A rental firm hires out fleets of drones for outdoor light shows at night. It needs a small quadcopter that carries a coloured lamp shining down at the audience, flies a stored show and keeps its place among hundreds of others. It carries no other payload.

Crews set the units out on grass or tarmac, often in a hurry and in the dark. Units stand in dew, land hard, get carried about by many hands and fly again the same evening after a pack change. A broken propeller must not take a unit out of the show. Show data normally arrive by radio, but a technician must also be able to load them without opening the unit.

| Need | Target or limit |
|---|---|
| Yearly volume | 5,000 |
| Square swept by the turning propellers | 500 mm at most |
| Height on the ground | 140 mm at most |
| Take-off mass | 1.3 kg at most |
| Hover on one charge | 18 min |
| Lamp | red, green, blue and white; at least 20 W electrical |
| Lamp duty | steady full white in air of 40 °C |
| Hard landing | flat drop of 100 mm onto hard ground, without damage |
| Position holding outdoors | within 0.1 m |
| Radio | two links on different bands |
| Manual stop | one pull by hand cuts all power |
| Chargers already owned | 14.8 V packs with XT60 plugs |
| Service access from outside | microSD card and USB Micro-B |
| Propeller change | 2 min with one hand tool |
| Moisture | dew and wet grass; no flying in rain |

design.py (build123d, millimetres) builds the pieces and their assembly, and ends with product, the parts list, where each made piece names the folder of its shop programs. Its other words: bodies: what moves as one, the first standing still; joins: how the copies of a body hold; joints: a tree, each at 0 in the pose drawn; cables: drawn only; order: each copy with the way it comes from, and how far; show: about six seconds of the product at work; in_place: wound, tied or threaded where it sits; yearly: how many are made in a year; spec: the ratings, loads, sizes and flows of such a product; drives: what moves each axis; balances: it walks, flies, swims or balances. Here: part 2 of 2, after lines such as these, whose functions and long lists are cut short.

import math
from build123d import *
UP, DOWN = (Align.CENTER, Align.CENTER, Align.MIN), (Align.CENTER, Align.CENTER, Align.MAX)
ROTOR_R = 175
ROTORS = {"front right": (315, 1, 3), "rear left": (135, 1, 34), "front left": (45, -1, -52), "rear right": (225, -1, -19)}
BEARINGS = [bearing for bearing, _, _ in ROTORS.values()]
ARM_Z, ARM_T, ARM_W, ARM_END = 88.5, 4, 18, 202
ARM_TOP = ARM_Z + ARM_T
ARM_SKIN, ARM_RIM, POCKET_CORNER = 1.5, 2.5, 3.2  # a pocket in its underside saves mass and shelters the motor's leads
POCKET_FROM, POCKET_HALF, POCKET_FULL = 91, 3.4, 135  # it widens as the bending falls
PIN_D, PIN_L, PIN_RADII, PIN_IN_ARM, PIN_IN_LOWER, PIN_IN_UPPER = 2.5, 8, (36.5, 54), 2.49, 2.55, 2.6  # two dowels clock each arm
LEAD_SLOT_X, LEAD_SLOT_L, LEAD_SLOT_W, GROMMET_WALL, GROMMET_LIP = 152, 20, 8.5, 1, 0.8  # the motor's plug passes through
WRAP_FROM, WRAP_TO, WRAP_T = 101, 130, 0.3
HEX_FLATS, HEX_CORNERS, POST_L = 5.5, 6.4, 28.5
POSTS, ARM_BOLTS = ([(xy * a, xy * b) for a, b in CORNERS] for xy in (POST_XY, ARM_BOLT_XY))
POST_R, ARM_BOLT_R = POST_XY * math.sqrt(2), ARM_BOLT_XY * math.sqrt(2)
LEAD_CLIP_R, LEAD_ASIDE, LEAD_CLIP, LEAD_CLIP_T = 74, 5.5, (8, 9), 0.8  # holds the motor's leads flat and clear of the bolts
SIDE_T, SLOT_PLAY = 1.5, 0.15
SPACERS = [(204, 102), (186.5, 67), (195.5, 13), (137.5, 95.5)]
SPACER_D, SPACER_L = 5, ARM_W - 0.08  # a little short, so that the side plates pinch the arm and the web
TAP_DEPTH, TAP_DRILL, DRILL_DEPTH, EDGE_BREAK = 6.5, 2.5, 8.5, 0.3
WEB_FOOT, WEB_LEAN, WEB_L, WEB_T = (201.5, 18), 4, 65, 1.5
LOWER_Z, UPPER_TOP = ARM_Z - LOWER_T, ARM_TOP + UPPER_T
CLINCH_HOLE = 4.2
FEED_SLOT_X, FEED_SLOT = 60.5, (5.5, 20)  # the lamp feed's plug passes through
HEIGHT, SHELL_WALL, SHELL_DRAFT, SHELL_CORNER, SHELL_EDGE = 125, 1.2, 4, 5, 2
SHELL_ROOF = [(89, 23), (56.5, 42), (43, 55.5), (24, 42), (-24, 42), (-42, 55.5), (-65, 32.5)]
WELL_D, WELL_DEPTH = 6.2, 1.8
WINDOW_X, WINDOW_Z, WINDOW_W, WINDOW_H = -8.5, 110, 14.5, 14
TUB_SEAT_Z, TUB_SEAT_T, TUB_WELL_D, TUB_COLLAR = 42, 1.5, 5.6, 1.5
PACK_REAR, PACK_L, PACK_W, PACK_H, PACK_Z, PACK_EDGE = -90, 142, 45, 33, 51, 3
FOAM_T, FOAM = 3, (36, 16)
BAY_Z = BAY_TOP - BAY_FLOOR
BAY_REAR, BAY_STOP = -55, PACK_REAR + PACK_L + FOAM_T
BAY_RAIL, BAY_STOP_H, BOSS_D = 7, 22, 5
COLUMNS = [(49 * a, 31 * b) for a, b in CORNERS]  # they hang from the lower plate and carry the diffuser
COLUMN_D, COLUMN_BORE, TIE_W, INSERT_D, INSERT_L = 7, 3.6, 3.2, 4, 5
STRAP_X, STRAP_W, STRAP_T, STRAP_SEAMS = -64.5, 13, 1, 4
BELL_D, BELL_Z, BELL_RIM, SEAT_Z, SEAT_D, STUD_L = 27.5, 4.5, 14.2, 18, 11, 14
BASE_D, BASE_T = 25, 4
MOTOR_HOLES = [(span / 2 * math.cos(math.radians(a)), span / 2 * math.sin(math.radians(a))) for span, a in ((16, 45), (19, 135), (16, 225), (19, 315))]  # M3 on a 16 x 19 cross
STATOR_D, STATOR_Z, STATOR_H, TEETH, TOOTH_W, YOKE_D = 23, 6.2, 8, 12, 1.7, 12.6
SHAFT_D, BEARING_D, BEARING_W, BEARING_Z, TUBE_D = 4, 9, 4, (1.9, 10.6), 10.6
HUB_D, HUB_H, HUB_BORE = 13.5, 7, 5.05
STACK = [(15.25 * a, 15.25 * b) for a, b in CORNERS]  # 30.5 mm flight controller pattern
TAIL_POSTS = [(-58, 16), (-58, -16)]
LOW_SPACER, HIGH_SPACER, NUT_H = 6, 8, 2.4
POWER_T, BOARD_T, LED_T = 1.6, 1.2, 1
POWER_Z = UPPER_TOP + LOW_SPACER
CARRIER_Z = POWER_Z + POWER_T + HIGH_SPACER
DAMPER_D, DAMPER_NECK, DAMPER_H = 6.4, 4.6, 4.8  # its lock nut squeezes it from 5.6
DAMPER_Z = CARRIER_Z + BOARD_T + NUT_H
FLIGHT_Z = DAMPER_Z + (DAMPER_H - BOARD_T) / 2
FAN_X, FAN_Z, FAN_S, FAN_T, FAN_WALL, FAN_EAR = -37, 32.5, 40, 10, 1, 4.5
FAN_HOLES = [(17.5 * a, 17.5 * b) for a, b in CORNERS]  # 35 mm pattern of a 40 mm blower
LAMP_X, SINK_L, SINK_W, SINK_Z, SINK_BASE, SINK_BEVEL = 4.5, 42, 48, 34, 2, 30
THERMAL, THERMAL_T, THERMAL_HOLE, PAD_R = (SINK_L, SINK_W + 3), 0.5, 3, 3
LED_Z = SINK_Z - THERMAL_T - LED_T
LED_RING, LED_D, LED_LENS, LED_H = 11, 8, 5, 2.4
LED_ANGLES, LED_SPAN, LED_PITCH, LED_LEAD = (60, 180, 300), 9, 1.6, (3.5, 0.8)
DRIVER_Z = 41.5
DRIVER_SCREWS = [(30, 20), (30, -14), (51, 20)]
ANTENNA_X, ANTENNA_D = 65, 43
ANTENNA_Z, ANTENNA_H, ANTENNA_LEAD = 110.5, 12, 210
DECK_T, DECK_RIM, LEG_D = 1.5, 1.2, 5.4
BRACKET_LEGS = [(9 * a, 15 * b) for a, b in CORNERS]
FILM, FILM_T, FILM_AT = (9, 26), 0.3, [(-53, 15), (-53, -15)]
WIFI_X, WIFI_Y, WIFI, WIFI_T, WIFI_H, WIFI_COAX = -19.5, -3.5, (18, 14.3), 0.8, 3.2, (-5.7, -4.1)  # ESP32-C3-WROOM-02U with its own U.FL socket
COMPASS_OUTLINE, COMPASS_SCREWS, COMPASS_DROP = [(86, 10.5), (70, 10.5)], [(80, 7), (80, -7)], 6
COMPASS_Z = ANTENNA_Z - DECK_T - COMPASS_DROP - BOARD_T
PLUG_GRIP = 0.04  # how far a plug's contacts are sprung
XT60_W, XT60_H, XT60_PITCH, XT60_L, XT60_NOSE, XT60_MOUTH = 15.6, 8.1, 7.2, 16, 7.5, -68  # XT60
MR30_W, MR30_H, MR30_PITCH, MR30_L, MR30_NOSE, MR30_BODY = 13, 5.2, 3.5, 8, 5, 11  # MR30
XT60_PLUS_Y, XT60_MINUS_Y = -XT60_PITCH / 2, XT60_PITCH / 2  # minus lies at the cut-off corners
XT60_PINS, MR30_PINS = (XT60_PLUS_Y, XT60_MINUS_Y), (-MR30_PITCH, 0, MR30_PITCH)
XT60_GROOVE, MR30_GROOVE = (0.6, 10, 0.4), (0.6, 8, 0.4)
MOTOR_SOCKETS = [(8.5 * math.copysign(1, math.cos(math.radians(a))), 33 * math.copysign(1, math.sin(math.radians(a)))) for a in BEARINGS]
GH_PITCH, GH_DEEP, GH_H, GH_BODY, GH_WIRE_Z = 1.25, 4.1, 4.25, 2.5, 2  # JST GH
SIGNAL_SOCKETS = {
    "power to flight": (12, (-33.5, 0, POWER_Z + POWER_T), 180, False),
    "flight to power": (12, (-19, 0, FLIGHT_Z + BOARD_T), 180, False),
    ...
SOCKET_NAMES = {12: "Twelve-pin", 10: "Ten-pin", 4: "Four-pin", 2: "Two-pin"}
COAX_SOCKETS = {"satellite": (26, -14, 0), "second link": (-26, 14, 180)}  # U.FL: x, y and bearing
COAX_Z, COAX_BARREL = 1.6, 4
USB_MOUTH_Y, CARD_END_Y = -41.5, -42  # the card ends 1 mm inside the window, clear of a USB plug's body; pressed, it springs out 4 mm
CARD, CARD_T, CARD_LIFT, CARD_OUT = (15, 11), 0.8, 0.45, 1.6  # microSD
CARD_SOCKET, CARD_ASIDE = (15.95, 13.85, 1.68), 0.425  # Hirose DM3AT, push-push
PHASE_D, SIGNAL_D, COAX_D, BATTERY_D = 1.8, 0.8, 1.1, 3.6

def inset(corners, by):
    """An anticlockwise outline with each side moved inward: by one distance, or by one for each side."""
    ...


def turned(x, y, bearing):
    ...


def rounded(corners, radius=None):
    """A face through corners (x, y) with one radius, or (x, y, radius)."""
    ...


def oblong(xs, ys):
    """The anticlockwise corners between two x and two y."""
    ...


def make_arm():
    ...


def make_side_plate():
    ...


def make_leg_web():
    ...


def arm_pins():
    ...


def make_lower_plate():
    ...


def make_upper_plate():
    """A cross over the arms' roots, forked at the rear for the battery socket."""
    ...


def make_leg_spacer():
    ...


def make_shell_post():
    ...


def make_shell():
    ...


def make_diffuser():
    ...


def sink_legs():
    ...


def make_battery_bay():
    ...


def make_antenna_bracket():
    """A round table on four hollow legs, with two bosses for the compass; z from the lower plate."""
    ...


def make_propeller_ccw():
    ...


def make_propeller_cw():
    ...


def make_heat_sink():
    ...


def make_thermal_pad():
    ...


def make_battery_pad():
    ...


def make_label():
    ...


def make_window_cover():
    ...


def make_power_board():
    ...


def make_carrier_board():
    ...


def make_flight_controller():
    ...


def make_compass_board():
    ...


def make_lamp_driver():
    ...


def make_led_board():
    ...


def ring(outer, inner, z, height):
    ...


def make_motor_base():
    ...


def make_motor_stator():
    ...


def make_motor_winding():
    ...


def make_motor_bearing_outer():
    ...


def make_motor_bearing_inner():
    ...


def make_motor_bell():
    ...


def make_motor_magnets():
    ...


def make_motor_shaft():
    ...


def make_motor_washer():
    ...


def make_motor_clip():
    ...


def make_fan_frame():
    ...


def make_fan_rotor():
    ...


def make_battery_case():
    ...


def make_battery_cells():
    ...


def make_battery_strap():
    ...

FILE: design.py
def make_wire_wrap():
    inside = oblong((-ARM_W / 2, ARM_W / 2), (0, ARM_T))
    with BuildPart() as wrap:
        with BuildSketch(Plane.YZ.offset(WRAP_FROM)):
            add(rounded(inset(inside, -WRAP_T), WRAP_T))
            Polygon(*inside, align=None, mode=Mode.SUBTRACT)
        extrude(amount=WRAP_TO - WRAP_FROM)
    return wrap.part


def make_lead_grommet():
    lips = (LEAD_SLOT_L + 2 * GROMMET_LIP, LEAD_SLOT_W + 2 * GROMMET_LIP)
    with BuildPart() as grommet:
        with BuildSketch():
            SlotOverall(LEAD_SLOT_L, LEAD_SLOT_W)
        extrude(amount=ARM_SKIN)
        with BuildSketch(Plane.XY.offset(-GROMMET_LIP), Plane.XY.offset(ARM_SKIN)):
            SlotOverall(*lips)
        extrude(amount=GROMMET_LIP)
        with BuildSketch(Plane.XY.offset(-GROMMET_LIP)):
            SlotOverall(LEAD_SLOT_L - 2 * GROMMET_WALL, LEAD_SLOT_W - 2 * GROMMET_WALL)
        extrude(amount=ARM_SKIN + 2 * GROMMET_LIP, mode=Mode.SUBTRACT)
    return grommet.part


def make_lead_clip():
    gap = PHASE_D + 0.1
    with BuildPart() as clip:  # open at one side, behind a lip
        Box(*LEAD_CLIP, gap + 2 * LEAD_CLIP_T, align=DOWN)
        with Locations((0, 0, -LEAD_CLIP_T)):
            Box(LEAD_CLIP[0], LEAD_CLIP[1] - 2 * LEAD_CLIP_T, gap, align=DOWN, mode=Mode.SUBTRACT)
            Box(*LEAD_CLIP, gap - 0.6, align=(Align.CENTER, Align.MIN, Align.MAX), mode=Mode.SUBTRACT)
    return clip.part


def make_wifi_module():
    with BuildPart() as module:
        Box(*WIFI, WIFI_T, align=UP)
        with BuildSketch(Plane.XY.offset(WIFI_T)):  # its shield
            RectangleRounded(WIFI[0] - 2.2, WIFI[1] - 2, 0.5)
            with Locations((WIFI_COAX[0] - 1, WIFI_COAX[1] - 1)):
                Rectangle(6.5, 6.5, mode=Mode.SUBTRACT)
        extrude(amount=WIFI_H - WIFI_T)
        with Locations((*WIFI_COAX, WIFI_T)):
            Box(2.6, 2.6, 0.35, align=UP)
            Cylinder(1, 1.25, align=UP)
    return module.part


def make_antenna_case():
    with BuildPart() as case:
        Cylinder(ANTENNA_D / 2, ANTENNA_H, align=UP)
        fillet(case.edges().group_by(Axis.Z)[-1], 2)
        fillet(case.edges().group_by(Axis.Z)[0], 0.6)
        with Locations((0, 0, 1.6)):  # the ground plane is its floor
            Cylinder(ANTENNA_D / 2 - 1.2, ANTENNA_H - 2.8, align=UP, mode=Mode.SUBTRACT)
        with Locations(Rot(0, 0, ANTENNA_LEAD) * Pos(ANTENNA_D / 2, 0, 3)):
            Cylinder(COAX_D / 2 + 0.2, 4, rotation=(0, 90, 0), mode=Mode.SUBTRACT)
    return case.part


def make_antenna_patch():
    with BuildPart() as patch:  # two stacked ceramic patches
        for side, z in ((28, 1.6), (22, 5.6)):
            with BuildSketch(Plane.XY.offset(z)):
                RectangleRounded(side, side, 3)
            extrude(amount=4)
    return patch.part


def make_film_antenna():
    with BuildPart() as film:
        Box(*FILM, FILM_T, align=DOWN)
        with Locations((FILM[0] / 2 - 2, 0, -FILM_T)):
            Box(3, 2, COAX_D + 0.3, align=DOWN)
    return film.part


def make_damper():
    """A silicone grommet that floats the flight controller."""
    with BuildPart() as damper:
        Cylinder(DAMPER_D / 2, DAMPER_H, align=UP)
        fillet(damper.edges().filter_by(GeomType.CIRCLE), 0.6)
        with BuildSketch(Plane.XY.offset((DAMPER_H - BOARD_T) / 2)):
            Circle(DAMPER_D)
            Circle(DAMPER_NECK / 2, mode=Mode.SUBTRACT)
        extrude(amount=BOARD_T, mode=Mode.SUBTRACT)
        Cylinder(3 / 2, DAMPER_H, align=UP, mode=Mode.SUBTRACT)
    return damper.part


def make_power_led():
    with BuildPart() as led:  # 8 mm package with a 5 mm lens
        Cylinder(LED_D / 2, LED_H, align=UP)
        with Locations((0, 0, LED_H)):
            Sphere(LED_LENS / 2, arc_size1=0, align=UP)
        with GridLocations(LED_SPAN, LED_PITCH, 2, 4):
            Box(*LED_LEAD, 0.3, align=UP)
    return led.part


# ---------------------------------------------------------------- plugs and sockets: the mouth lies at the origin and faces +x


def keyed(wide, high, shrink=0.0):
    """The section of an XT60 or MR30: two corners of one end are cut off, so that it fits one way only."""
    w, h, cut = wide / 2, high / 2, high / 4
    return rounded(inset([(-w, -h), (w - cut, -h), (w, cut - h), (w, h - cut), (w - cut, h), (-w, h)], shrink), 0.4)


def power_socket(wide, high, long, nose, pins, pin_d):
    with BuildPart() as socket:
        with BuildSketch(Plane.YZ):
            add(keyed(wide, high))
        extrude(amount=-long)
        with BuildSketch(Plane.YZ):
            add(keyed(wide, high, 0.8))
            with Locations(*[(y, 0) for y in pins]):
                Circle(pin_d / 2, mode=Mode.SUBTRACT)
        extrude(amount=-nose, mode=Mode.SUBTRACT)
    return socket.part


def power_plug(wide, high, long, nose, pins, pin_d, groove):
    with BuildPart() as plug:
        with BuildSketch(Plane.YZ):
            add(keyed(wide, high))
        extrude(amount=long)
        with Locations((long / 2, 0, high / 2), (long / 2, 0, -high / 2)):  # a groove for the fingers in each face
            Box(groove[0], groove[1], 2 * groove[2], mode=Mode.SUBTRACT)
        with BuildSketch(Plane.YZ):
            add(keyed(wide, high, 0.8))
            with Locations(*[(y, 0) for y in pins]):
                Circle((pin_d - PLUG_GRIP) / 2, mode=Mode.SUBTRACT)
        extrude(amount=0.3 - nose)
    return plug.part


def make_battery_socket():
    return power_socket(XT60_W, XT60_H, XT60_L, XT60_NOSE, XT60_PINS, 3.5)


def make_battery_plug():
    return power_plug(XT60_W, XT60_H, XT60_L, XT60_NOSE, XT60_PINS, 3.5, XT60_GROOVE)


def make_motor_socket():
    return power_socket(MR30_W, MR30_H, MR30_L, MR30_NOSE, MR30_PINS, 2)


def make_motor_plug():
    return power_plug(MR30_W, MR30_H, MR30_BODY, MR30_NOSE, MR30_PINS, 2, MR30_GROOVE)


def signal_nose(pins, grip=0.0):
    with BuildSketch(mode=Mode.PRIVATE) as nose:
        with Locations((0, GH_WIRE_Z)):
            Rectangle((pins + 1) * GH_PITCH + grip, 2.4)
        with Locations((0, GH_WIRE_Z + 1.4)):  # key
            Rectangle(2, 0.6)
    return nose.sketch


def signal_socket(pins):
    with BuildPart() as socket:
        Box(GH_DEEP, (pins - 1) * GH_PITCH + 4.5, GH_H, align=(Align.MAX, Align.CENTER, Align.MIN))
        with BuildSketch(Plane.YZ):
            add(signal_nose(pins))
        extrude(amount=0.9 - GH_DEEP, mode=Mode.SUBTRACT)
    return socket.part


def signal_plug(pins):
    with BuildPart() as plug:
        with Locations((0, 0, 0.5)):
            Box(GH_BODY, (pins + 1) * GH_PITCH + 1, GH_H - 0.7, align=(Align.MIN, Align.CENTER, Align.MIN))
        with BuildSketch(Plane.YZ):
            add(signal_nose(pins, PLUG_GRIP))
        extrude(amount=1.1 - GH_DEEP)
    return plug.part


def make_coax_socket():
    with BuildPart() as socket:
        Box(2.6, 2.6, 0.35, align=UP)
        Cylinder(1, 1.25, align=UP)
    return socket.part


def make_coax_plug():
    with BuildPart() as plug:
        with Locations((0, 0, 0.35)):
            Cylinder(1.4, 2, align=UP)
        with Locations((0, 0, COAX_Z)):
            Box(COAX_BARREL, 1.6, 1.5, align=(Align.MIN, Align.CENTER, Align.CENTER))
        Cylinder(1 - PLUG_GRIP / 2, 1.25, align=UP, mode=Mode.SUBTRACT)
    return plug.part


def make_usb_socket():
    with BuildPart() as socket:  # USB Micro-B
        with BuildSketch(Plane.YZ):
            add(rounded([(-3.75, 0), (3.75, 0), (3.75, 1.5), (2.8, 2.5), (-2.8, 2.5), (-3.75, 1.5)], 0.4))
        extrude(amount=-5)
        with BuildSketch(Plane.YZ):
            Polygon((-3.45, 0.3), (3.45, 0.3), (3.45, 1.4), (2.7, 2.15), (-2.7, 2.15), (-3.45, 1.4), align=None)
            with Locations((0, 0.9)):
                Rectangle(5, 0.6, mode=Mode.SUBTRACT)
        extrude(amount=-3.5, mode=Mode.SUBTRACT)
    return socket.part


def make_card_socket():
    """About the end of the latched card. Its sprung slider is not drawn."""
    behind = (Align.MAX, Align.CENTER, Align.MIN)
    with BuildPart() as socket:
        with Locations((-CARD_OUT, CARD_ASIDE, 0)):
            Box(*CARD_SOCKET, align=behind)
        with Locations((0, 0, CARD_LIFT)):
            Box(CARD[0] + 1, CARD[1], CARD_T, align=behind, mode=Mode.SUBTRACT)  # with room for the push that frees the card
    return socket.part


def make_memory_card():
    with BuildPart() as card:
        with Locations((0, 0, CARD_LIFT)):
            Box(*CARD, CARD_T + PLUG_GRIP, align=(Align.MAX, Align.CENTER, Align.MIN))
        fillet(card.edges().filter_by(Axis.Z), 0.8)
    return card.part


# ---------------------------------------------------------------- standard parts


def button_screw(length):
    with BuildPart() as screw:  # ISO 7380 M3
        with BuildSketch(Plane.XZ):
            with BuildLine():
                Polyline((1.2, 1.65), (0, 1.65), (0, -length), (1.15, -length), (1.5, 0.35 - length), (1.5, 0), (2.85, 0), (2.85, 0.25))
                RadiusArc((2.85, 0.25), (1.2, 1.65), -3)
            make_face()
        revolve()
        with BuildSketch(Plane.XY.offset(1.65)):
            RegularPolygon(1, 6, major_radius=False)
        extrude(amount=-1.05, mode=Mode.SUBTRACT)
    return screw.part


def tapping_screw(d, length):
    head, high = 0.95 * d, 0.83 * d
    with BuildPart() as screw:  # pan head
        with BuildSketch(Plane.XZ):
            Polygon((0, -length), (0.2, -length), (d / 2, 0.8 * d - length), (d / 2, 0), (head, 0), (head, 0.58 * high), (2 * head / 3, high), (0, high), align=None)
        revolve()
        with Locations((0, 0, high)), PolarLocations(0, 2, angular_range=180):
            Box(d, 0.5, 1, align=DOWN, mode=Mode.SUBTRACT)
    return screw.part


def hex_nut(d, flats, height, collar=0.0):
    with BuildPart() as nut:
        Cylinder(flats * 0.58, height, align=UP)
        chamfer(nut.edges().filter_by(GeomType.CIRCLE), flats * 0.075)
        with BuildSketch():
            RegularPolygon(flats / 2, 6, major_radius=False)
        extrude(amount=height, mode=Mode.INTERSECT)
        if collar:
            with Locations((0, 0, height)):
                Cone(flats * 0.47, flats * 0.4, collar, align=UP)
        Cylinder(d / 2, height + collar, align=UP, mode=Mode.SUBTRACT)
    return nut.part


def make_press_nut():
    with BuildPart() as nut:
        Cylinder(6.3 / 2, 1.5, align=UP)
        Cylinder(CLINCH_HOLE / 2, 0.9, align=DOWN)
        Cylinder(3 / 2, 4, mode=Mode.SUBTRACT)
    return nut.part


def make_arm_pin():
    with BuildPart() as pin:  # ISO 2338, m6
        Cylinder(PIN_D / 2, PIN_L, align=UP)
        chamfer(pin.edges().filter_by(GeomType.CIRCLE), 0.2)
    return pin.part


def make_bay_insert():
    return ring(INSERT_D, 3, -INSERT_L, INSERT_L)


def stack_spacer(length):
    with BuildPart() as spacer:
        with BuildSketch():
            RegularPolygon(HEX_FLATS / 2, 6, major_radius=False)
            Circle(3 / 2, mode=Mode.SUBTRACT)
        extrude(amount=length)
    return spacer.part


# ---------------------------------------------------------------- places

FLIP = Rot(180, 0, 0)
ARMS = [Rot(0, 0, bearing) for bearing in BEARINGS]
WEB_AT = Pos(WEB_FOOT[0], 0, WEB_FOOT[1]) * Rot(0, WEB_LEAN - 90, 0) * Pos(0, 0, -WEB_T / 2)
MOTORS = [arm * Pos(ROTOR_R, 0, ARM_TOP) for arm in ARMS]
BELLS = [Pos(*turned(ROTOR_R, 0, bearing), ARM_TOP) * Rot(0, 0, angle) for bearing, _, angle in ROTORS.values()]
PROPS = {hand: [at * Pos(0, 0, SEAT_Z) for at, (_, own, _) in zip(BELLS, ROTORS.values()) if own == hand] for hand in (1, -1)}
XT60_AT = Pos(XT60_MOUTH, 0, POWER_Z - XT60_H / 2) * Rot(0, 180, 0)
MR30_AT = [Location(Plane((x, y, POWER_Z - MR30_L), x_dir=(0, 0, -1), z_dir=(0, 1, 0))) for x, y in MOTOR_SOCKETS]
SIGNAL_AT = {name: Pos(*at) * Rot(0, 0, bearing) * (FLIP if hangs else Location()) for name, (_, at, bearing, hangs) in SIGNAL_SOCKETS.items()}
WITH_PINS = {pins: [name for name, row in SIGNAL_SOCKETS.items() if row[0] == pins] for pins in SOCKET_NAMES}
COAX_AT = [Pos(x, y, CARRIER_Z + BOARD_T) * Rot(0, 0, bearing) for x, y, bearing in COAX_SOCKETS.values()]
WIFI_AT = Pos(WIFI_X, WIFI_Y, CARRIER_Z + BOARD_T)
COAX_PLUGS = [*COAX_AT, WIFI_AT * Pos(*WIFI_COAX, WIFI_T) * Rot(0, 0, 180)]
CARD_AT = Pos(WINDOW_X, CARD_END_Y, CARRIER_Z + BOARD_T) * Rot(0, 0, -90)
LEAD_CLIPS = [arm * Pos(LEAD_CLIP_R, math.copysign(LEAD_ASIDE, x * y), LOWER_Z) for arm, (x, y) in zip(ARMS, MOTOR_SOCKETS)]
ROOF_INSIDE = HEIGHT - SHELL_WALL

if __name__ == "__main__":
    arm, side_plate, leg_web, leg_spacer, shell_post, wrap = make_arm(), make_side_plate(), make_leg_web(), make_leg_spacer(), make_shell_post(), make_wire_wrap()
    base, stator, winding, bell, magnets, shaft = make_motor_base(), make_motor_stator(), make_motor_winding(), make_motor_bell(), make_motor_magnets(), make_motor_shaft()
    outer_ring, inner_ring, washer, clip = make_motor_bearing_outer(), make_motor_bearing_inner(), make_motor_washer(), make_motor_clip()
    ccw, cw, damper, led, film = make_propeller_ccw(), make_propeller_cw(), make_damper(), make_power_led(), make_film_antenna()
    m3 = {length: button_screw(length) for length in (5, 6, 10, 12, 30)}
    tapping = {length: tapping_screw(2.2, length) for length in (6.5, 9.5)}
    grommet, lead_clip, pin, insert, lock_nut = make_lead_grommet(), make_lead_clip(), make_arm_pin(), make_bay_insert(), hex_nut(3, HEX_FLATS, NUT_H, 1.6)
    prop_nut, nut, press_nut, low_spacer, high_spacer = hex_nut(5, 8, 4.7, 1.5), hex_nut(3, HEX_FLATS, NUT_H), make_press_nut(), stack_spacer(LOW_SPACER), stack_spacer(HIGH_SPACER)
    motor_socket, motor_plug, coax_socket, coax_plug = make_motor_socket(), make_motor_plug(), make_coax_socket(), make_coax_plug()
    sockets, plugs = {pins: signal_socket(pins) for pins in WITH_PINS}, {pins: signal_plug(pins) for pins in WITH_PINS}
    assembly = Compound(children=[
        Pos(0, 0, LOWER_Z) * make_lower_plate(),  # Lower plate-1
        Pos(0, 0, ARM_TOP) * make_upper_plate(),  # Upper plate-1
        *[at * Pos(0, 0, ARM_Z) * arm for at in ARMS],  # Arm
        *[at * Pos(0, 0, ARM_Z) * wrap for at in ARMS],  # Wire wrap
        *[Pos(x, y, LOWER_Z) * pin for x, y in arm_pins()],  # Arm pin
        *[at * Pos(LEAD_SLOT_X, 0, ARM_TOP - ARM_SKIN) * grommet for at in ARMS],  # Lead grommet
        *[at * lead_clip for at in LEAD_CLIPS],  # Lead clip
        *[at * Pos(0, y, 0) * Rot(90, 0, 0) * side_plate for at in ARMS for y in (SPACER_L / 2 + SIDE_T, -SPACER_L / 2)],  # Side plate
        *[at * WEB_AT * leg_web for at in ARMS],  # Leg web
        *[at * Pos(x, SPACER_L / 2, z) * Rot(90, 0, 0) * leg_spacer for at in ARMS for x, z in SPACERS],  # Leg spacer
        *[at * Pos(x, s * (SPACER_L / 2 + SIDE_T), z) * Rot(-90 * s, 0, 0) * m3[6] for at in ARMS for s in (1, -1) for x, z in SPACERS],  # Leg screw
        *[at * base for at in MOTORS],  # Motor base
        *[at * stator for at in MOTORS],  # Motor stator
        *[at * winding for at in MOTORS],  # Motor winding
        *[at * Pos(0, 0, z) * outer_ring for at in MOTORS for z in BEARING_Z],  # Motor bearing outer ring
        *[at * Pos(0, 0, z) * inner_ring for at in BELLS for z in BEARING_Z],  # Motor bearing inner ring
        *[at * bell for at in BELLS],  # Motor bell
        *[at * magnets for at in BELLS],  # Motor magnets
        *[at * shaft for at in BELLS],  # Motor shaft
        *[at * washer for at in BELLS],  # Motor washer
        *[at * clip for at in BELLS],  # Motor clip
        *[at * Pos(x, y, -ARM_SKIN) * FLIP * m3[5] for at in MOTORS for x, y in MOTOR_HOLES],  # Motor screw
        *[at * ccw for at in PROPS[1]],  # Propeller CCW
        *[at * cw for at in PROPS[-1]],  # Propeller CW
        *[at * Pos(0, 0, SEAT_Z + HUB_H) * prop_nut for at in BELLS],  # Propeller nut
        *[Pos(x, y, LOWER_Z) * FLIP * m3[12] for x, y in POSTS],  # Post bolt
        *[Pos(x, y, UPPER_TOP) * shell_post for x, y in POSTS],  # Shell post
        *[Pos(x, y, UPPER_TOP) * press_nut for x, y in ARM_BOLTS],  # Press nut
        *[Pos(x, y, LOWER_Z) * FLIP * m3[10] for x, y in ARM_BOLTS],  # Arm bolt
        *[Pos(x, y, LOWER_Z) * insert for x, y in COLUMNS],  # Bay insert
        *[Pos(x, y, ARM_Z) * m3[6] for x, y in COLUMNS],  # Bay bolt
        *[Pos(x, y, ARM_TOP) * FLIP * m3[30] for x, y in STACK],  # Stack bolt
        *[Pos(x, y, ARM_TOP) * FLIP * m3[12] for x, y in TAIL_POSTS],  # Board bolt
        *[Pos(x, y, UPPER_TOP) * low_spacer for x, y in STACK + TAIL_POSTS],  # Low spacer
        *[Pos(x, y, POWER_Z + POWER_T) * high_spacer for x, y in STACK],  # High spacer
        *[Pos(x, y, z) * nut for places, z in ((TAIL_POSTS, POWER_Z + POWER_T), (STACK, CARRIER_Z + BOARD_T)) for x, y in places],  # Stack nut
        *[Pos(x, y, DAMPER_Z) * damper for x, y in STACK],  # Damper
        *[Pos(x, y, DAMPER_Z + DAMPER_H) * lock_nut for x, y in STACK],  # Damper nut
        Pos(0, 0, POWER_Z) * make_power_board(),  # Power board-1
        Pos(0, 0, CARRIER_Z) * make_carrier_board(),  # Carrier board-1
        Pos(0, 0, FLIGHT_Z) * make_flight_controller(),  # Flight controller-1
        Pos(0, 0, DRIVER_Z) * make_lamp_driver(),  # Lamp driver-1
        Pos(LAMP_X, 0, LED_Z) * make_led_board(),  # LED board-1
        Pos(0, 0, COMPASS_Z) * make_compass_board(),  # Compass board-1
        *[Pos(x, y, COMPASS_Z) * FLIP * tapping[6.5] for x, y in COMPASS_SCREWS],  # Compass screw
        WIFI_AT * make_wifi_module(),  # Wi-Fi module-1
        XT60_AT * make_battery_socket(),  # Battery socket-1
        XT60_AT * make_battery_plug(),  # Battery plug-1
        *[at * motor_socket for at in MR30_AT],  # Motor socket
        *[at * motor_plug for at in MR30_AT],  # Motor plug
        *[SIGNAL_AT[name] * sockets[12] for name in WITH_PINS[12]],  # Twelve-pin socket
        *[SIGNAL_AT[name] * plugs[12] for name in WITH_PINS[12]],  # Twelve-pin plug
        *[SIGNAL_AT[name] * sockets[10] for name in WITH_PINS[10]],  # Ten-pin socket
        *[SIGNAL_AT[name] * plugs[10] for name in WITH_PINS[10]],  # Ten-pin plug
        *[SIGNAL_AT[name] * sockets[4] for name in WITH_PINS[4]],  # Four-pin socket
        *[SIGNAL_AT[name] * plugs[4] for name in WITH_PINS[4]],  # Four-pin plug
        SIGNAL_AT["lamp to fan"] * sockets[2],  # Two-pin socket-1
        SIGNAL_AT["lamp to fan"] * plugs[2],  # Two-pin plug-1
        *[at * coax_socket for at in COAX_AT],  # Coax socket
        *[at * coax_plug for at in COAX_PLUGS],  # Coax plug
        Pos(WINDOW_X, USB_MOUTH_Y, CARRIER_Z) * Rot(0, 0, -90) * FLIP * make_usb_socket(),  # USB socket-1
        CARD_AT * make_card_socket(),  # Card socket-1
        CARD_AT * make_memory_card(),  # Memory card-1
        Pos(ANTENNA_X, 0, ARM_Z) * make_antenna_bracket(),  # Antenna bracket-1
        *[Pos(ANTENNA_X + x, y, LOWER_Z) * FLIP * tapping[9.5] for x, y in BRACKET_LEGS],  # Bracket screw
        Pos(ANTENNA_X, 0, ANTENNA_Z) * make_antenna_case(),  # Antenna case-1
        Pos(ANTENNA_X, 0, ANTENNA_Z) * make_antenna_patch(),  # Antenna patch-1
        Pos(*FILM_AT[0], ROOF_INSIDE) * film,  # Second link antenna-1
        Pos(*FILM_AT[1], ROOF_INSIDE) * film,  # Main link antenna-1
        Location() * make_shell(),  # Shell-1
        Pos(0, 0, HEIGHT) * make_label(),  # Label-1
        Pos(WINDOW_X, (WINDOW_Z - HEIGHT) * math.tan(math.radians(SHELL_DRAFT)) - SHELL_ROOF[3][1], WINDOW_Z) * Rot(90 - SHELL_DRAFT, 0, 0) * make_window_cover(),  # Window cover-1
        *[Pos(x, y, HEIGHT - WELL_DEPTH) * m3[6] for x, y in POSTS],  # Shell screw
        Location() * make_battery_bay(),  # Battery bay-1
        Pos(BAY_STOP - FOAM_T + 0.15, 0, PACK_Z + BAY_STOP_H / 2 + 1) * Rot(90, 90, 0) * make_battery_pad(),  # Battery pad-1
        Pos(PACK_REAR, 0, PACK_Z) * make_battery_case(),  # Battery case-1
        Pos(PACK_REAR, 0, PACK_Z) * make_battery_cells(),  # Battery cells-1
        Pos(STRAP_X, 0, BAY_Z) * make_battery_strap(),  # Battery strap-1
        Pos(FAN_X, 0, FAN_Z) * make_fan_frame(),  # Fan frame-1
        Pos(FAN_X, 0, FAN_Z) * make_fan_rotor(),  # Fan rotor-1
        *[Pos(FAN_X + x, y, FAN_Z + FAN_T - FAN_EAR) * FLIP * tapping[9.5] for x, y in FAN_HOLES],  # Fan screw
        Pos(LAMP_X, 0, SINK_Z) * make_heat_sink(),  # Heat sink-1
        Pos(LAMP_X, 0, SINK_Z - THERMAL_T) * make_thermal_pad(),  # Thermal pad-1
        *[Pos(LAMP_X, 0, LED_Z) * Pos(*turned(LED_RING, 0, a)) * FLIP * led for a in LED_ANGLES],  # Power LED
        *[Pos(x, y, LED_Z) * FLIP * tapping[9.5] for x, y in sink_legs()],  # Lamp screw
        *[Pos(x, y, DRIVER_Z) * FLIP * tapping[6.5] for x, y in DRIVER_SCREWS],  # Driver screw
        Location() * make_diffuser(),  # Diffuser-1
        *[Pos(x, y, TUB_SEAT_Z - TUB_SEAT_T) * FLIP * tapping[9.5] for x, y in COLUMNS],  # Diffuser screw
    ])


# ---------------------------------------------------------------- cables


def cable(corners, d, colour, radius):
    """A cable along straight runs between corners, with a bend of that radius at each."""
    points = [Vector(*c) for c in corners]
    ways = [(b - a).normalized() for a, b in zip(points, points[1:])]
    through = [(points[0], ways[0])]
    for corner, before, after in zip(points[1:], ways, ways[1:]):
        reach = radius * math.tan(math.radians(before.get_angle(after)) / 2)
        through += [(corner - before * reach, before), (corner + after * reach, after)]
    through.append((points[-1], ways[-1]))
    return {"d": d, "finish": f"{colour} rubber", "through": [["frame", [round(v, 2) for v in at], [round(v, 3) for v in way]] for at, way in through]}

def phase_lead(socket, k):
    """From the winding, down through the arm and along its pocket, through the clip, past the bolts and up into the plug; k is -1, 0 or 1."""
    sx, sy = (math.copysign(1, v) for v in socket)
    t, in_pocket, in_clip = k * (PHASE_D + 0.1), ARM_Z + PHASE_D / 2 + 0.05, LOWER_Z - LEAD_CLIP_T - PHASE_D / 2 - 0.05
    under_lip, aside = ARM_TOP - ARM_SKIN - GROMMET_LIP - PHASE_D / 2 - 0.05, t + LEAD_ASIDE
    on_arm = [(ROTOR_R - 10, t, ARM_TOP + 2), (LEAD_SLOT_X + 6, t, ARM_TOP + 2), (LEAD_SLOT_X - 4, t, under_lip), (LEAD_SLOT_X - 12, t, under_lip), (WRAP_TO + 3, t, in_pocket),
              (WRAP_FROM - 1.5, t, in_pocket), (POCKET_FROM, t, in_clip), (LEAD_CLIP_R + 7, aside, in_clip), (ARM_BOLT_R + 5.5, aside, in_clip)]
    corners = [(*turned(r, across, 45), z) for r, across, z in on_arm]
    x, y, loop = abs(socket[0]) - k * MR30_PITCH, abs(socket[1]), 67 - 2 * k
    corners += [(corners[-1][0] - 4, corners[-1][1] - 1, loop), (x, y, loop), (x, y, POWER_Z - MR30_L - MR30_BODY)]
    return cable([(sx * x, sy * y, z) for x, y, z in corners], PHASE_D, "black", 6.5)


def plug_end(name):
    return tuple((SIGNAL_AT[name] * Pos(GH_BODY, 0, GH_WIRE_Z)).position)


def harness(start, end, between):
    """A wire for each pin between two plugs: red at one edge, black at the other."""
    pins = SIGNAL_SOCKETS[start][0]
    corners = [plug_end(start), *between(plug_end(start), end), end]
    colours = ["black", *["white"] * (pins - 2), "red"]
    return [cable([(x, y + (k - (pins - 1) / 2) * GH_PITCH, z) for x, y, z in corners], SIGNAL_D, colours[k], 2.6) for k in range(pins)]


def hairpin(x):
    return lambda a, b: [(x, a[1], a[2]), (x, b[1], b[2])]


def fan_lead(t, colour):
    """From the plug, outside the duct, to the blower's right side."""
    x, y, z = plug_end("lamp to fan")
    return cable([(x + t, y, z), (x + t, y - 4.5 - t, z), (FAN_X - t, y - 4.5 - t, z), (FAN_X - t, -FAN_S / 2, z)], SIGNAL_D, colour, 2.6)


def under_deck(a, b):
    """From the carrier, under the antenna's deck and over the lamp's feed, to the compass."""
    z = ANTENNA_Z - DECK_T - 2
    return [(a[0] + 3, a[1], a[2]), (a[0] + 11, a[1] - 4, z), (b[0] - 11, b[1], z), (b[0] - 4, b[1], b[2])]


def coax(at, *onward):
    return cable([*[(at * Pos(COAX_BARREL + out, 0, COAX_Z)).position for out in (0, 3)], *onward], COAX_D, "black", 4.5)


def film_lead(at, x, y):
    """A loop of 100 mm, so that the shell can be lifted and laid aside with its antennas plugged in."""
    wide, under_roof = 2 * y, ROOF_INSIDE - FILM_T - 0.8
    return coax(at, (x + 9, y, under_roof - 7), (x - 3, y, under_roof - 6), (x - 3, wide, under_roof - 5), (x + 28, wide, under_roof - 2), (x + 28, y, under_roof), (x + FILM[0] / 2 - 0.5, y, under_roof))


def battery_lead(y, to, colour):
    """The two leads cross behind the plug, plus over minus."""
    x, z = XT60_MOUTH - XT60_L, POWER_Z - XT60_H / 2
    return cable([(x, y, z), (x - 3.5, y, z), (x - 10.5, 0, z - math.copysign(2.2, y)), (x - 17.5, -y, z), (PACK_REAR - 33, -y, z), (PACK_REAR - 17, to, PACK_Z + 6), (PACK_REAR, to, PACK_Z + 6)], BATTERY_D, colour, 11)


# Rails
#   VBAT 14.8 V (13.0 to 16.8), from the pack by two 14 AWG leads, the XT60 and a 60 A fuse: 13 A in hover, 63 A for seconds at full thrust.
#   Cut-off, behind that fuse: two 1 milliohm transistors side by side. They open after 10 s under 12 V with all four bridges off, and stay open until the plug is pulled.
#   Gates 10 V, 0.02 A, from the power board's linear regulator: the four bridge drivers.
#   VLAMP, from VBAT by a 3 A fuse: 2 A on four pairs of wires. The lamp goes out under 11.5 V, over 85 C on its board, and whenever no one drives its lines.
#   5 V, 2 A, from the power board's step-down converter: flight controller and carrier, 0.8 A. Each has its own 3.3 V regulator. It holds down to 6 V of VBAT.
#   Fan 5 V, 0.14 A, from the lamp driver's own converter, so that a lamp fault can't reset the flight controller.
#   The pack is charged and balanced off the aircraft, which lands by itself at 13.0 V.
# Loads
#   Rotors 1 to 4: a 20 A fuse and a six-transistor bridge each on the power board, by an MR30 plug and three 20 AWG leads; 5 A in hover, 15 A at most.
#     No brake and no encoder: the bridge brakes the rotor, and its controller reads the idle phase and stops a rotor that is jammed.
#   Lamp: VLAMP and four dimming lines by the twelve-wire feed; four 0.65 A channels and the thermistor by the ten-wire LED harness; fan by two wires.
#   Flight controller (inertial unit, barometer): 5 V, four throttle lines, four dimming lines, volts and amperes by the twelve-wire harness.
#   Carrier (RTK receiver, Wi-Fi, second link, card, USB): 5 V, two serial pairs, the compass's bus, the time pulse and an enable line by the ten-wire harness; a coaxial lead to each antenna.
#   Compass: 3.3 V and its bus from the carrier by the four-wire harness.
#   Stop: the exposed XT60 cuts everything; each bridge turns off when its throttle line falls silent.
cables = [
    battery_lead(XT60_PLUS_Y, 12, "dark red"), battery_lead(XT60_MINUS_Y, -12, "black"),
    *[phase_lead(socket, k) for socket in MOTOR_SOCKETS for k in (-1, 0, 1)],
    *harness("power to flight", plug_end("flight to power"), hairpin(-40.5)),
    *harness("flight to carrier", plug_end("carrier to flight"), hairpin(36)),
    *harness("carrier to compass", plug_end("compass to carrier"), under_deck),
    *harness("power to lamp", plug_end("lamp to power"), hairpin(FEED_SLOT_X)),
    *harness("lamp to LEDs", plug_end("LEDs to lamp"), lambda a, b: [(a[0] + 3, a[1], a[2]), (a[0] + 3, a[1], a[2] - 5), (b[0] + 9, b[1], b[2])]),
    fan_lead(-GH_PITCH / 2, "black"), fan_lead(GH_PITCH / 2, "red"),
    coax(COAX_AT[0], *[Vector(ANTENNA_X, 0, ANTENNA_Z + 3) + Vector(*turned(r, 0, ANTENNA_LEAD)) for r in (26, 16)]),
    *[film_lead(at, x, y) for at, (x, y) in zip(COAX_PLUGS[1:], FILM_AT)],
]

# ---------------------------------------------------------------- the product


def copies(piece, count, first=1):
    return [f"{piece}-{k}" for k in range(first, first + count)]


def put(what, way, travel=30):
    return {"put": what if isinstance(what, list) else [what], "from": [round(v, 4) for v in way], "travel": travel}


def made(folder, material, finish, **more):
    return {"folder": folder, "material": material, "finish": finish, **more}


def bought(name, material, finish, grams, **more):
    return {"bought": name, "material": material, "finish": finish, "grams": grams, **more}


def m3_thread(a, b):
    return {"male": False, "d": 3, "pitch": 0.5, "from": list(a), "to": list(b)}


def both_ends(length):
    return [m3_thread((0, 0, 0), (0, 0, TAP_DEPTH)), m3_thread((0, 0, length), (0, 0, length - TAP_DEPTH))]


ABOVE, BELOW, BEHIND = (0, 0, 1), (0, 0, -1), (-1, 0, 0)
PROP_COPIES = [*copies("Propeller CCW", 2), *copies("Propeller CW", 2)]
SOCKET = {name: f"{SOCKET_NAMES[pins]} socket-{k + 1}" for pins, names in WITH_PINS.items() for k, name in enumerate(names)}
PLUG = {name: socket.replace("socket", "plug") for name, socket in SOCKET.items()}
BOARD_OF = {"power": "Power board-1", "flight": "Flight controller-1", "carrier": "Carrier board-1", "compass": "Compass board-1", "lamp": "Lamp driver-1", "LEDs": "LED board-1"}


def motor_fixed(n):
    return [f"Motor base-{n}", f"Motor stator-{n}", f"Motor winding-{n}", *copies("Motor bearing outer ring", 2, 2 * n - 1)]


def motor_turning(n):
    return [*[f"Motor {part}-{n}" for part in ("bell", "magnets", "shaft", "washer", "clip")], *copies("Motor bearing inner ring", 2, 2 * n - 1)]


def corner_unit(n):
    left, right = ((*turned(0, side, BEARINGS[n - 1]), 0) for side in (1, -1))
    return {"group": f"corner {n}", "steps": [
        {"put": [f"Arm-{n}"]}, put(copies("Arm pin", 2, 2 * n - 1), ABOVE, 10), put(f"Lead grommet-{n}", ABOVE, 8), put(motor_fixed(n) + motor_turning(n), ABOVE), put(copies("Motor screw", 4, 4 * n - 3), BELOW, 12),
        put(f"Side plate-{2 * n - 1}", left), put(copies("Leg spacer", 4, 4 * n - 3), right, 40), put(copies("Leg screw", 4, 8 * n - 7), left, 12),
        put(f"Leg web-{n}", right, 40), put(f"Side plate-{2 * n}", right), put(copies("Leg screw", 4, 8 * n - 3), right, 12), {"put": [f"Wire wrap-{n}"], "in_place": "wound"}]}


def board_unit(board, on_top=(), under=()):
    """A board with its sockets soldered on."""
    names = [name for name in SIGNAL_SOCKETS if name.split()[0] == board]
    on_top, under = ([*more, *[SOCKET[n] for n in names if SIGNAL_SOCKETS[n][3] == hangs]] for more, hangs in ((on_top, False), (under, True)))
    return {"group": board, "steps": [{"put": [BOARD_OF[board]]}, *[put(parts, way, 12) for parts, way in ((on_top, ABOVE), (under, BELOW)) if parts]]}


def plug_in(*names):
    return [put(PLUG[name], (*turned(1, 0, SIGNAL_SOCKETS[name][2]), 0), 4) for name in names]


LAMINATE = "phenolic laminate"
MOTOR = "brushless outrunner motor 2308, 950 KV, 16.8 V 18 A, N42SH magnets, M5 shaft"
FAN = "radial fan (blower) with brushless motor, 40 x 40 x 10, 5 V 0.7 W, 4.5 m3/h"
PACK = "lithium polymer battery pack 4S 14.8 V 4900 mAh with balance socket"
GNSS = "dual-band GNSS patch antenna 43 mm with coaxial lead"
CARBON, BLACK, WHITE, ANODISED, SCREW = "#1d1e21 plastic", "black plastic", "#f3f3f0 plastic", "black anodised", "stainless steel"
flight_controller_unit = board_unit("flight")
flight_controller_unit["steps"].append({"put": copies("Damper", 4), "from": ABOVE, "travel": 8})

product = {
    "name": "Light show quadcopter",
    "yearly": 5000,
    "pieces": {
        "Lower plate": made("lower_plate", LAMINATE, CARBON),
        "Upper plate": made("upper_plate", "aluminium 6061-T6", ANODISED),
        "Arm": made("arm", "aluminium 7075-T6", ANODISED),
        "Side plate": made("side_plate", LAMINATE, CARBON),
        "Leg web": made("leg_web", LAMINATE, CARBON),
        "Leg spacer": made("leg_spacer", "aluminium 6061-T6", ANODISED, threads=both_ends(SPACER_L)),
        "Shell post": made("shell_post", "aluminium 6061-T6", ANODISED, threads=both_ends(POST_L)),
        "Shell": made("shell", "PC", WHITE),  # shell and diffuser are of an opal grade that scatters the light
        "Diffuser": made("diffuser", "PC", WHITE),
        "Label": made("label", "PET", "#b9b9b6 plastic"),
        "Window cover": made("window_cover", "PET", WHITE),
        "Battery bay": made("battery_bay", "PA6-GF30", BLACK),
        "Battery pad": made("battery_pad", "foam", "dark grey foam"),
        "Antenna bracket": made("antenna_bracket", "PA6-GF30", BLACK),
        "Propeller CCW": made("propeller_ccw", "PA6-GF30", "#15161c plastic"),
        "Propeller CW": made("propeller_cw", "PA6-GF30", "#15161c plastic"),
        "Heat sink": made("heat_sink", "aluminium 6063-T6", "aluminium"),
        "Thermal pad": made("thermal_pad", "silicone", "grey rubber"),
        # The boards are varnished, but for their sockets, the LEDs, the barometer and the LED board's back.
        "Power board": made("power_board", "FR4", "green plastic"),
        "Carrier board": made("carrier_board", "FR4", "green plastic"),
        "Flight controller": made("flight_controller", "FR4", "green plastic"),
        "Compass board": made("compass_board", "FR4", "green plastic"),
        "Lamp driver": made("lamp_driver", "FR4", "green plastic"),
        "LED board": made("led_board", "FR4", "white plastic"),
        "Motor base": bought(MOTOR, "aluminium 7075", ANODISED, 4.2, threads=[m3_thread((x, y, 0), (x, y, BASE_T)) for x, y in MOTOR_HOLES]),
        "Motor stator": bought(MOTOR, "silicon steel", "#4f7d3c paint", 10.6),
        "Motor winding": bought(MOTOR, "copper", "copper", 7),
        "Motor bearing outer ring": bought(MOTOR, "bearing steel", "steel", 0.7),
        "Motor bearing inner ring": bought(MOTOR, "bearing steel", "steel", 0.3),
        "Motor bell": bought(MOTOR, "aluminium and steel", ANODISED, 8),
        "Motor magnets": bought(MOTOR, "neodymium", "nickel", 3),
        "Motor shaft": bought(MOTOR, "stainless steel", "steel", 3.7, threads=[{"male": True, "d": 5, "pitch": 0.8, "from": [0, 0, SEAT_Z], "to": [0, 0, SEAT_Z + STUD_L]}]),
        "Motor washer": bought(MOTOR, "brass", "brass", 0.05),
        "Motor clip": bought(MOTOR, "stainless steel", "steel", 0.1),
        "Fan frame": bought(FAN, "PBT, glass-filled", BLACK, 6.5),
        "Fan rotor": bought(FAN, "PBT, glass-filled", "dark grey plastic", 4),
        "Battery case": bought(PACK, "ABS", "#1b1c1f plastic", 19),  # a flight pack has no guard circuit of its own: the aircraft's fuses, its landing at 13.0 V and its cut-off at 12 V guard it
        "Battery cells": bought(PACK, "lithium polymer", "aluminium", 384),
        "Battery strap": bought("silicone-faced hook-and-loop battery strap 13 x 200", "nylon webbing", "#26282c fabric", 2, flexible=True),
        "Wire wrap": bought("self-adhesive harness tape 29 mm", "PVC", "#2a2d33 plastic", 0.4, flexible=True),
        "Lead grommet": bought("oval rubber grommet for a 20 x 8.5 slot, 1.5 mm panel", "rubber", "black rubber", 0.25),
        "Lead clip": bought("self-adhesive flat cable clip 8 x 9", "nylon", BLACK, 0.15),
        "Wi-Fi module": bought("Wi-Fi module ESP32-C3-WROOM-02U, 3.3 V", "FR4 and nickel silver", "nickel", 1.3),  # 2.4 GHz only
        "Antenna case": bought(GNSS, "ABS", "dark grey plastic", 7),
        "Antenna patch": bought(GNSS, "ceramic", "#d8c9a8 plastic", 16),
        "Main link antenna": bought("film antenna 2.4 GHz with coaxial lead", "polyimide", BLACK, 0.4),
        "Second link antenna": bought("film antenna 915 MHz with coaxial lead", "polyimide", BLACK, 0.4),
        "Power LED": bought("RGBW power LED, 8 mm package, 4 x 700 mA, 8 W", "ceramic and silicone", "clear", 0.5),
        "Damper": bought("silicone damping grommet for M3, 6.4 x 5.6 free", "silicone", "blue rubber", 0.15),
        "Battery socket": bought("XT60PW-M board connector, 60 A", "nylon and brass", "#d9b521 plastic", 4),
        "Battery plug": bought("XT60H-F cable connector, 60 A", "nylon and brass", "#d9b521 plastic", 4),
        "Motor socket": bought("MR30PB board connector, 3 poles, 30 A", "nylon and brass", "#d9b521 plastic", 1),
        "Motor plug": bought("MR30 cable connector, 3 poles, 30 A", "nylon and brass", "#d9b521 plastic", 1.2),
        **{f"{word} socket": bought(f"JST GH side-entry board connector, {pins} poles, 1 A", "nylon", "#e8e2d0 plastic", round(0.04 * pins, 2)) for pins, word in SOCKET_NAMES.items()},
        **{f"{word} plug": bought(f"JST GH cable connector, {pins} poles, 1 A", "nylon", "white plastic", round(0.03 * pins, 2)) for pins, word in SOCKET_NAMES.items()},
        "Coax socket": bought("U.FL coaxial board connector", "brass", "gold", 0.02),
        "Coax plug": bought("U.FL coaxial cable connector", "brass", "gold", 0.05),
        "USB socket": bought("USB Micro-B board connector", "stainless steel", "steel", 0.3),
        "Card socket": bought("microSD board connector, push-push, Hirose DM3AT", "stainless steel", "steel", 0.4),
        "Memory card": bought("microSD card", "epoxy", BLACK, 0.25),
        "Low spacer": bought("hexagon standoff M3 x 6, tapped through, 5.5 across flats, aluminium", "aluminium", "aluminium", 0.33, threads=[m3_thread((0, 0, 0), (0, 0, LOW_SPACER))]),
        "High spacer": bought("hexagon standoff M3 x 8, tapped through, 5.5 across flats, aluminium", "aluminium", "aluminium", 0.44, threads=[m3_thread((0, 0, 0), (0, 0, HIGH_SPACER))]),
        # Each metric screw and plain nut takes a drop of medium thread locker, but for the shell screws, which come dry-patched, as the liquid cracks PC.
        **{name: {"bought": "ISO7380 M3x6", "finish": SCREW} for name in ("Leg screw", "Bay bolt")},
        "Shell screw": {"bought": "ISO7380 M3x6", "finish": "blackened steel"},
        "Motor screw": {"bought": "ISO7380 M3x5", "finish": SCREW},
        "Arm bolt": {"bought": "ISO7380 M3x10", "finish": SCREW},
        "Arm pin": {"bought": "ISO2338 2.5x8", "finish": SCREW},
        "Bay insert": {"bought": "INSERT M3x5"},
        **{name: {"bought": "ISO7380 M3x12", "finish": SCREW} for name in ("Post bolt", "Board bolt")},
        "Stack bolt": {"bought": "ISO7380 M3x30", "finish": SCREW},
        "Stack nut": {"bought": "ISO4032 M3", "finish": SCREW},
        "Damper nut": {"bought": "ISO10511 M3", "finish": SCREW},
        "Press nut": {"bought": "CLINCH M3"},
        "Propeller nut": {"bought": "ISO7040 M5", "finish": "blackened steel"},
        **{name: {"bought": "TAPPING 2.2x6.5", "finish": SCREW} for name in ("Driver screw", "Compass screw")},
        **{name: {"bought": "TAPPING 2.2x9.5", "finish": SCREW} for name in ("Lamp screw", "Fan screw", "Bracket screw", "Diffuser screw")},
    },
    "bodies": {
        "frame": ["Lower plate-1"],
        **{f"{name} rotor": [*motor_turning(n), PROP_COPIES[n - 1], f"Propeller nut-{n}"] for n, name in enumerate(ROTORS, 1)},
        "fan rotor": ["Fan rotor-1"],
    },
    "joins": [
        *[[nut, "Upper plate-1", "press"] for nut in copies("Press nut", 4)],
        *[[pin, f"Arm-{n}", "press"] for n in range(1, 5) for pin in copies("Arm pin", 2, 2 * n - 1)],
        *[[insert, "Battery bay-1", "press"] for insert in copies("Bay insert", 4)],  # set with heat
        *[[clip, "Lower plate-1", "glue"] for clip in copies("Lead clip", 4)],
        *[[f"Wire wrap-{n}", f"Arm-{n}", "glue"] for n in range(1, 5)],
        *[[part, "Shell-1", "glue"] for part in ("Label-1", "Window cover-1", "Main link antenna-1", "Second link antenna-1")],
        ["Antenna case-1", "Antenna bracket-1", "glue"], ["Battery pad-1", "Battery bay-1", "glue"],
        ["Battery strap-1", "Battery case-1", "tie"], ["Battery strap-1", "Battery bay-1", "tie"],  # drawn tight and closed by its hooks and loops
        *[[part, "Power board-1", "solder"] for part in ("Battery socket-1", *copies("Motor socket", 4))],
        *[[part, "Carrier board-1", "solder"] for part in ("USB socket-1", "Card socket-1", "Wi-Fi module-1", *copies("Coax socket", 2))],
        *[[part, "LED board-1", "solder"] for part in copies("Power LED", 3)],
        *[[SOCKET[name], BOARD_OF[name.split()[0]], "solder"] for name in SIGNAL_SOCKETS],
        *[[PLUG[name], SOCKET[name], "press"] for name in SIGNAL_SOCKETS],  # each also has a latch
        *[[plug, plug.replace("plug", "socket"), "press"] for plug in ("Battery plug-1", *copies("Motor plug", 4), *copies("Coax plug", 2))],  # held by their sprung contacts
        ["Coax plug-3", "Wi-Fi module-1", "press"],
        ["Memory card-1", "Card socket-1", "press"],  # held by the socket's contacts and its latch
    ],
    "joints": [
        *[{"name": name, "type": "hinge", "on": "frame", "moves": f"{name} rotor", "at": [*turned(ROTOR_R, 0, bearing), ARM_TOP + STATOR_Z], "axis": [0, 0, hand]} for name, (bearing, hand, _) in ROTORS.items()],
        {"name": "fan", "type": "hinge", "on": "frame", "moves": "fan rotor", "at": [FAN_X, 0, FAN_Z + FAN_T / 2], "axis": [0, 0, 1]},
    ],
    "drives": [
        # 950 KV is 0.010 N m an ampere. Hover takes 0.045 N m at 6,700 rpm; the limit is 12,000 rpm, at 15 A and 8.7 N of thrust.
        *[{"joint": name, "by": [f"Motor stator-{n}", f"Motor bell-{n}"], "rated": 0.08, "peak": 0.15, "speed": 72000, "brake": False} for n, name in enumerate(ROTORS, 1)],
        {"joint": "fan", "by": ["Fan frame-1", "Fan rotor-1"], "rated": 0.0003, "peak": 0.0006, "speed": 51000, "brake": False},
    ],
    "balances": True,  # it flies
    "cables": cables,
    "order": [
        *[corner_unit(n) for n in range(1, 5)],
        {"group": "upper plate", "steps": [{"put": ["Upper plate-1"]}, put(copies("Press nut", 4), ABOVE, 5), put(copies("Stack bolt", 4) + copies("Board bolt", 2), BELOW, 35), put(copies("Low spacer", 6), ABOVE, 35)]},
        board_unit("power", under=["Battery socket-1", *copies("Motor socket", 4)]),
        board_unit("carrier", ["Card socket-1", "Wi-Fi module-1", *copies("Coax socket", 2)], ["USB socket-1"]),
        flight_controller_unit,
        board_unit("compass"),
        {"group": "bracket", "steps": [{"put": ["Antenna bracket-1"]}, put("@compass", BELOW), put(copies("Compass screw", 2), BELOW, 10), *plug_in("compass to carrier")]},
        board_unit("lamp"),
        board_unit("LEDs", under=copies("Power LED", 3)),
        {"group": "bay", "steps": [
            {"put": ["Battery bay-1"]}, put(copies("Bay insert", 4), ABOVE, 8), put("Battery pad-1", BEHIND), put(["Fan frame-1", "Fan rotor-1"], BELOW), put(copies("Fan screw", 4), BELOW, 20),
            put("@lamp", BELOW), put(copies("Driver screw", 3), BELOW, 12), *plug_in("lamp to fan"),
            put("Heat sink-1", BELOW), put("Thermal pad-1", BELOW), put("@LEDs", BELOW), put(copies("Lamp screw", 4), BELOW, 15), *plug_in("lamp to LEDs", "LEDs to lamp")]},
        {"group": "shell", "steps": [{"put": ["Shell-1"]}, put("Label-1", ABOVE, 5), put(["Main link antenna-1", "Second link antenna-1"], BELOW, 45)]},
        {"put": ["Lower plate-1"]}, put(copies("Lead clip", 4), BELOW, 8),
        *[put(f"@corner {n}", ABOVE) for n in range(1, 5)],
        put("@upper plate", ABOVE), put(copies("Arm bolt", 4), BELOW, 15), *[step for n in range(1, 5) for step in (put(f"Post bolt-{n}", BELOW, 15), put(f"Shell post-{n}", ABOVE, 10))],
        put("@power", ABOVE, 40), put(copies("High spacer", 4) + copies("Stack nut", 2), ABOVE),
        put("@carrier", ABOVE), put(copies("Stack nut", 4, 3), ABOVE), put("@flight", ABOVE), put(copies("Damper nut", 4), ABOVE, 10),
        *plug_in("power to flight", "flight to power", "flight to carrier", "carrier to flight", "power to lamp"),
        put("@bracket", ABOVE, 40), put(copies("Bracket screw", 4), BELOW, 12), *plug_in("carrier to compass"), put(["Antenna case-1", "Antenna patch-1"], ABOVE), put("Coax plug-1", ABOVE, 15),
        put("@bay", BELOW, 90), put(copies("Bay bolt", 4), ABOVE, 45), put(copies("Motor plug", 4), BELOW, 50), *plug_in("lamp to power"),
        put("Diffuser-1", BELOW, 90), put(copies("Diffuser screw", 4), BELOW, 40),
        put(copies("Coax plug", 2, 2), ABOVE, 15), put("@shell", ABOVE, 45), put(copies("Shell screw", 4), ABOVE, 10), put("Memory card-1", (0, -1, 0), 20), put("Window cover-1", (0, -1, 0), 10),
        put(PROP_COPIES, ABOVE, 20), put(copies("Propeller nut", 4), ABOVE, 12),
        put(["Battery case-1", "Battery cells-1"], BEHIND, 150), {"put": ["Battery strap-1"], "in_place": "threaded"}, put("Battery plug-1", BEHIND, 15),
    ],
    "show": [
        {"move": {**{name: 360 for name in ROTORS}, "fan": 360}, "seconds": 1.5},
        {"light": True, "move": {**{name: 3600 for name in ROTORS}, "fan": 3600}, "seconds": 4.5, "steady": True},
    ],
    "spec": {
        "grams": 1006,  # 603 g and the 403 g pack
        "size": [None, None, HEIGHT], "volts": 14.8, "watts": 240, "run_hours": 0.3,
        "loads": [{"on": f"Motor base-{n}", "newtons": 9, "way": ABOVE} for n in range(1, 5)],  # full thrust
    },
}
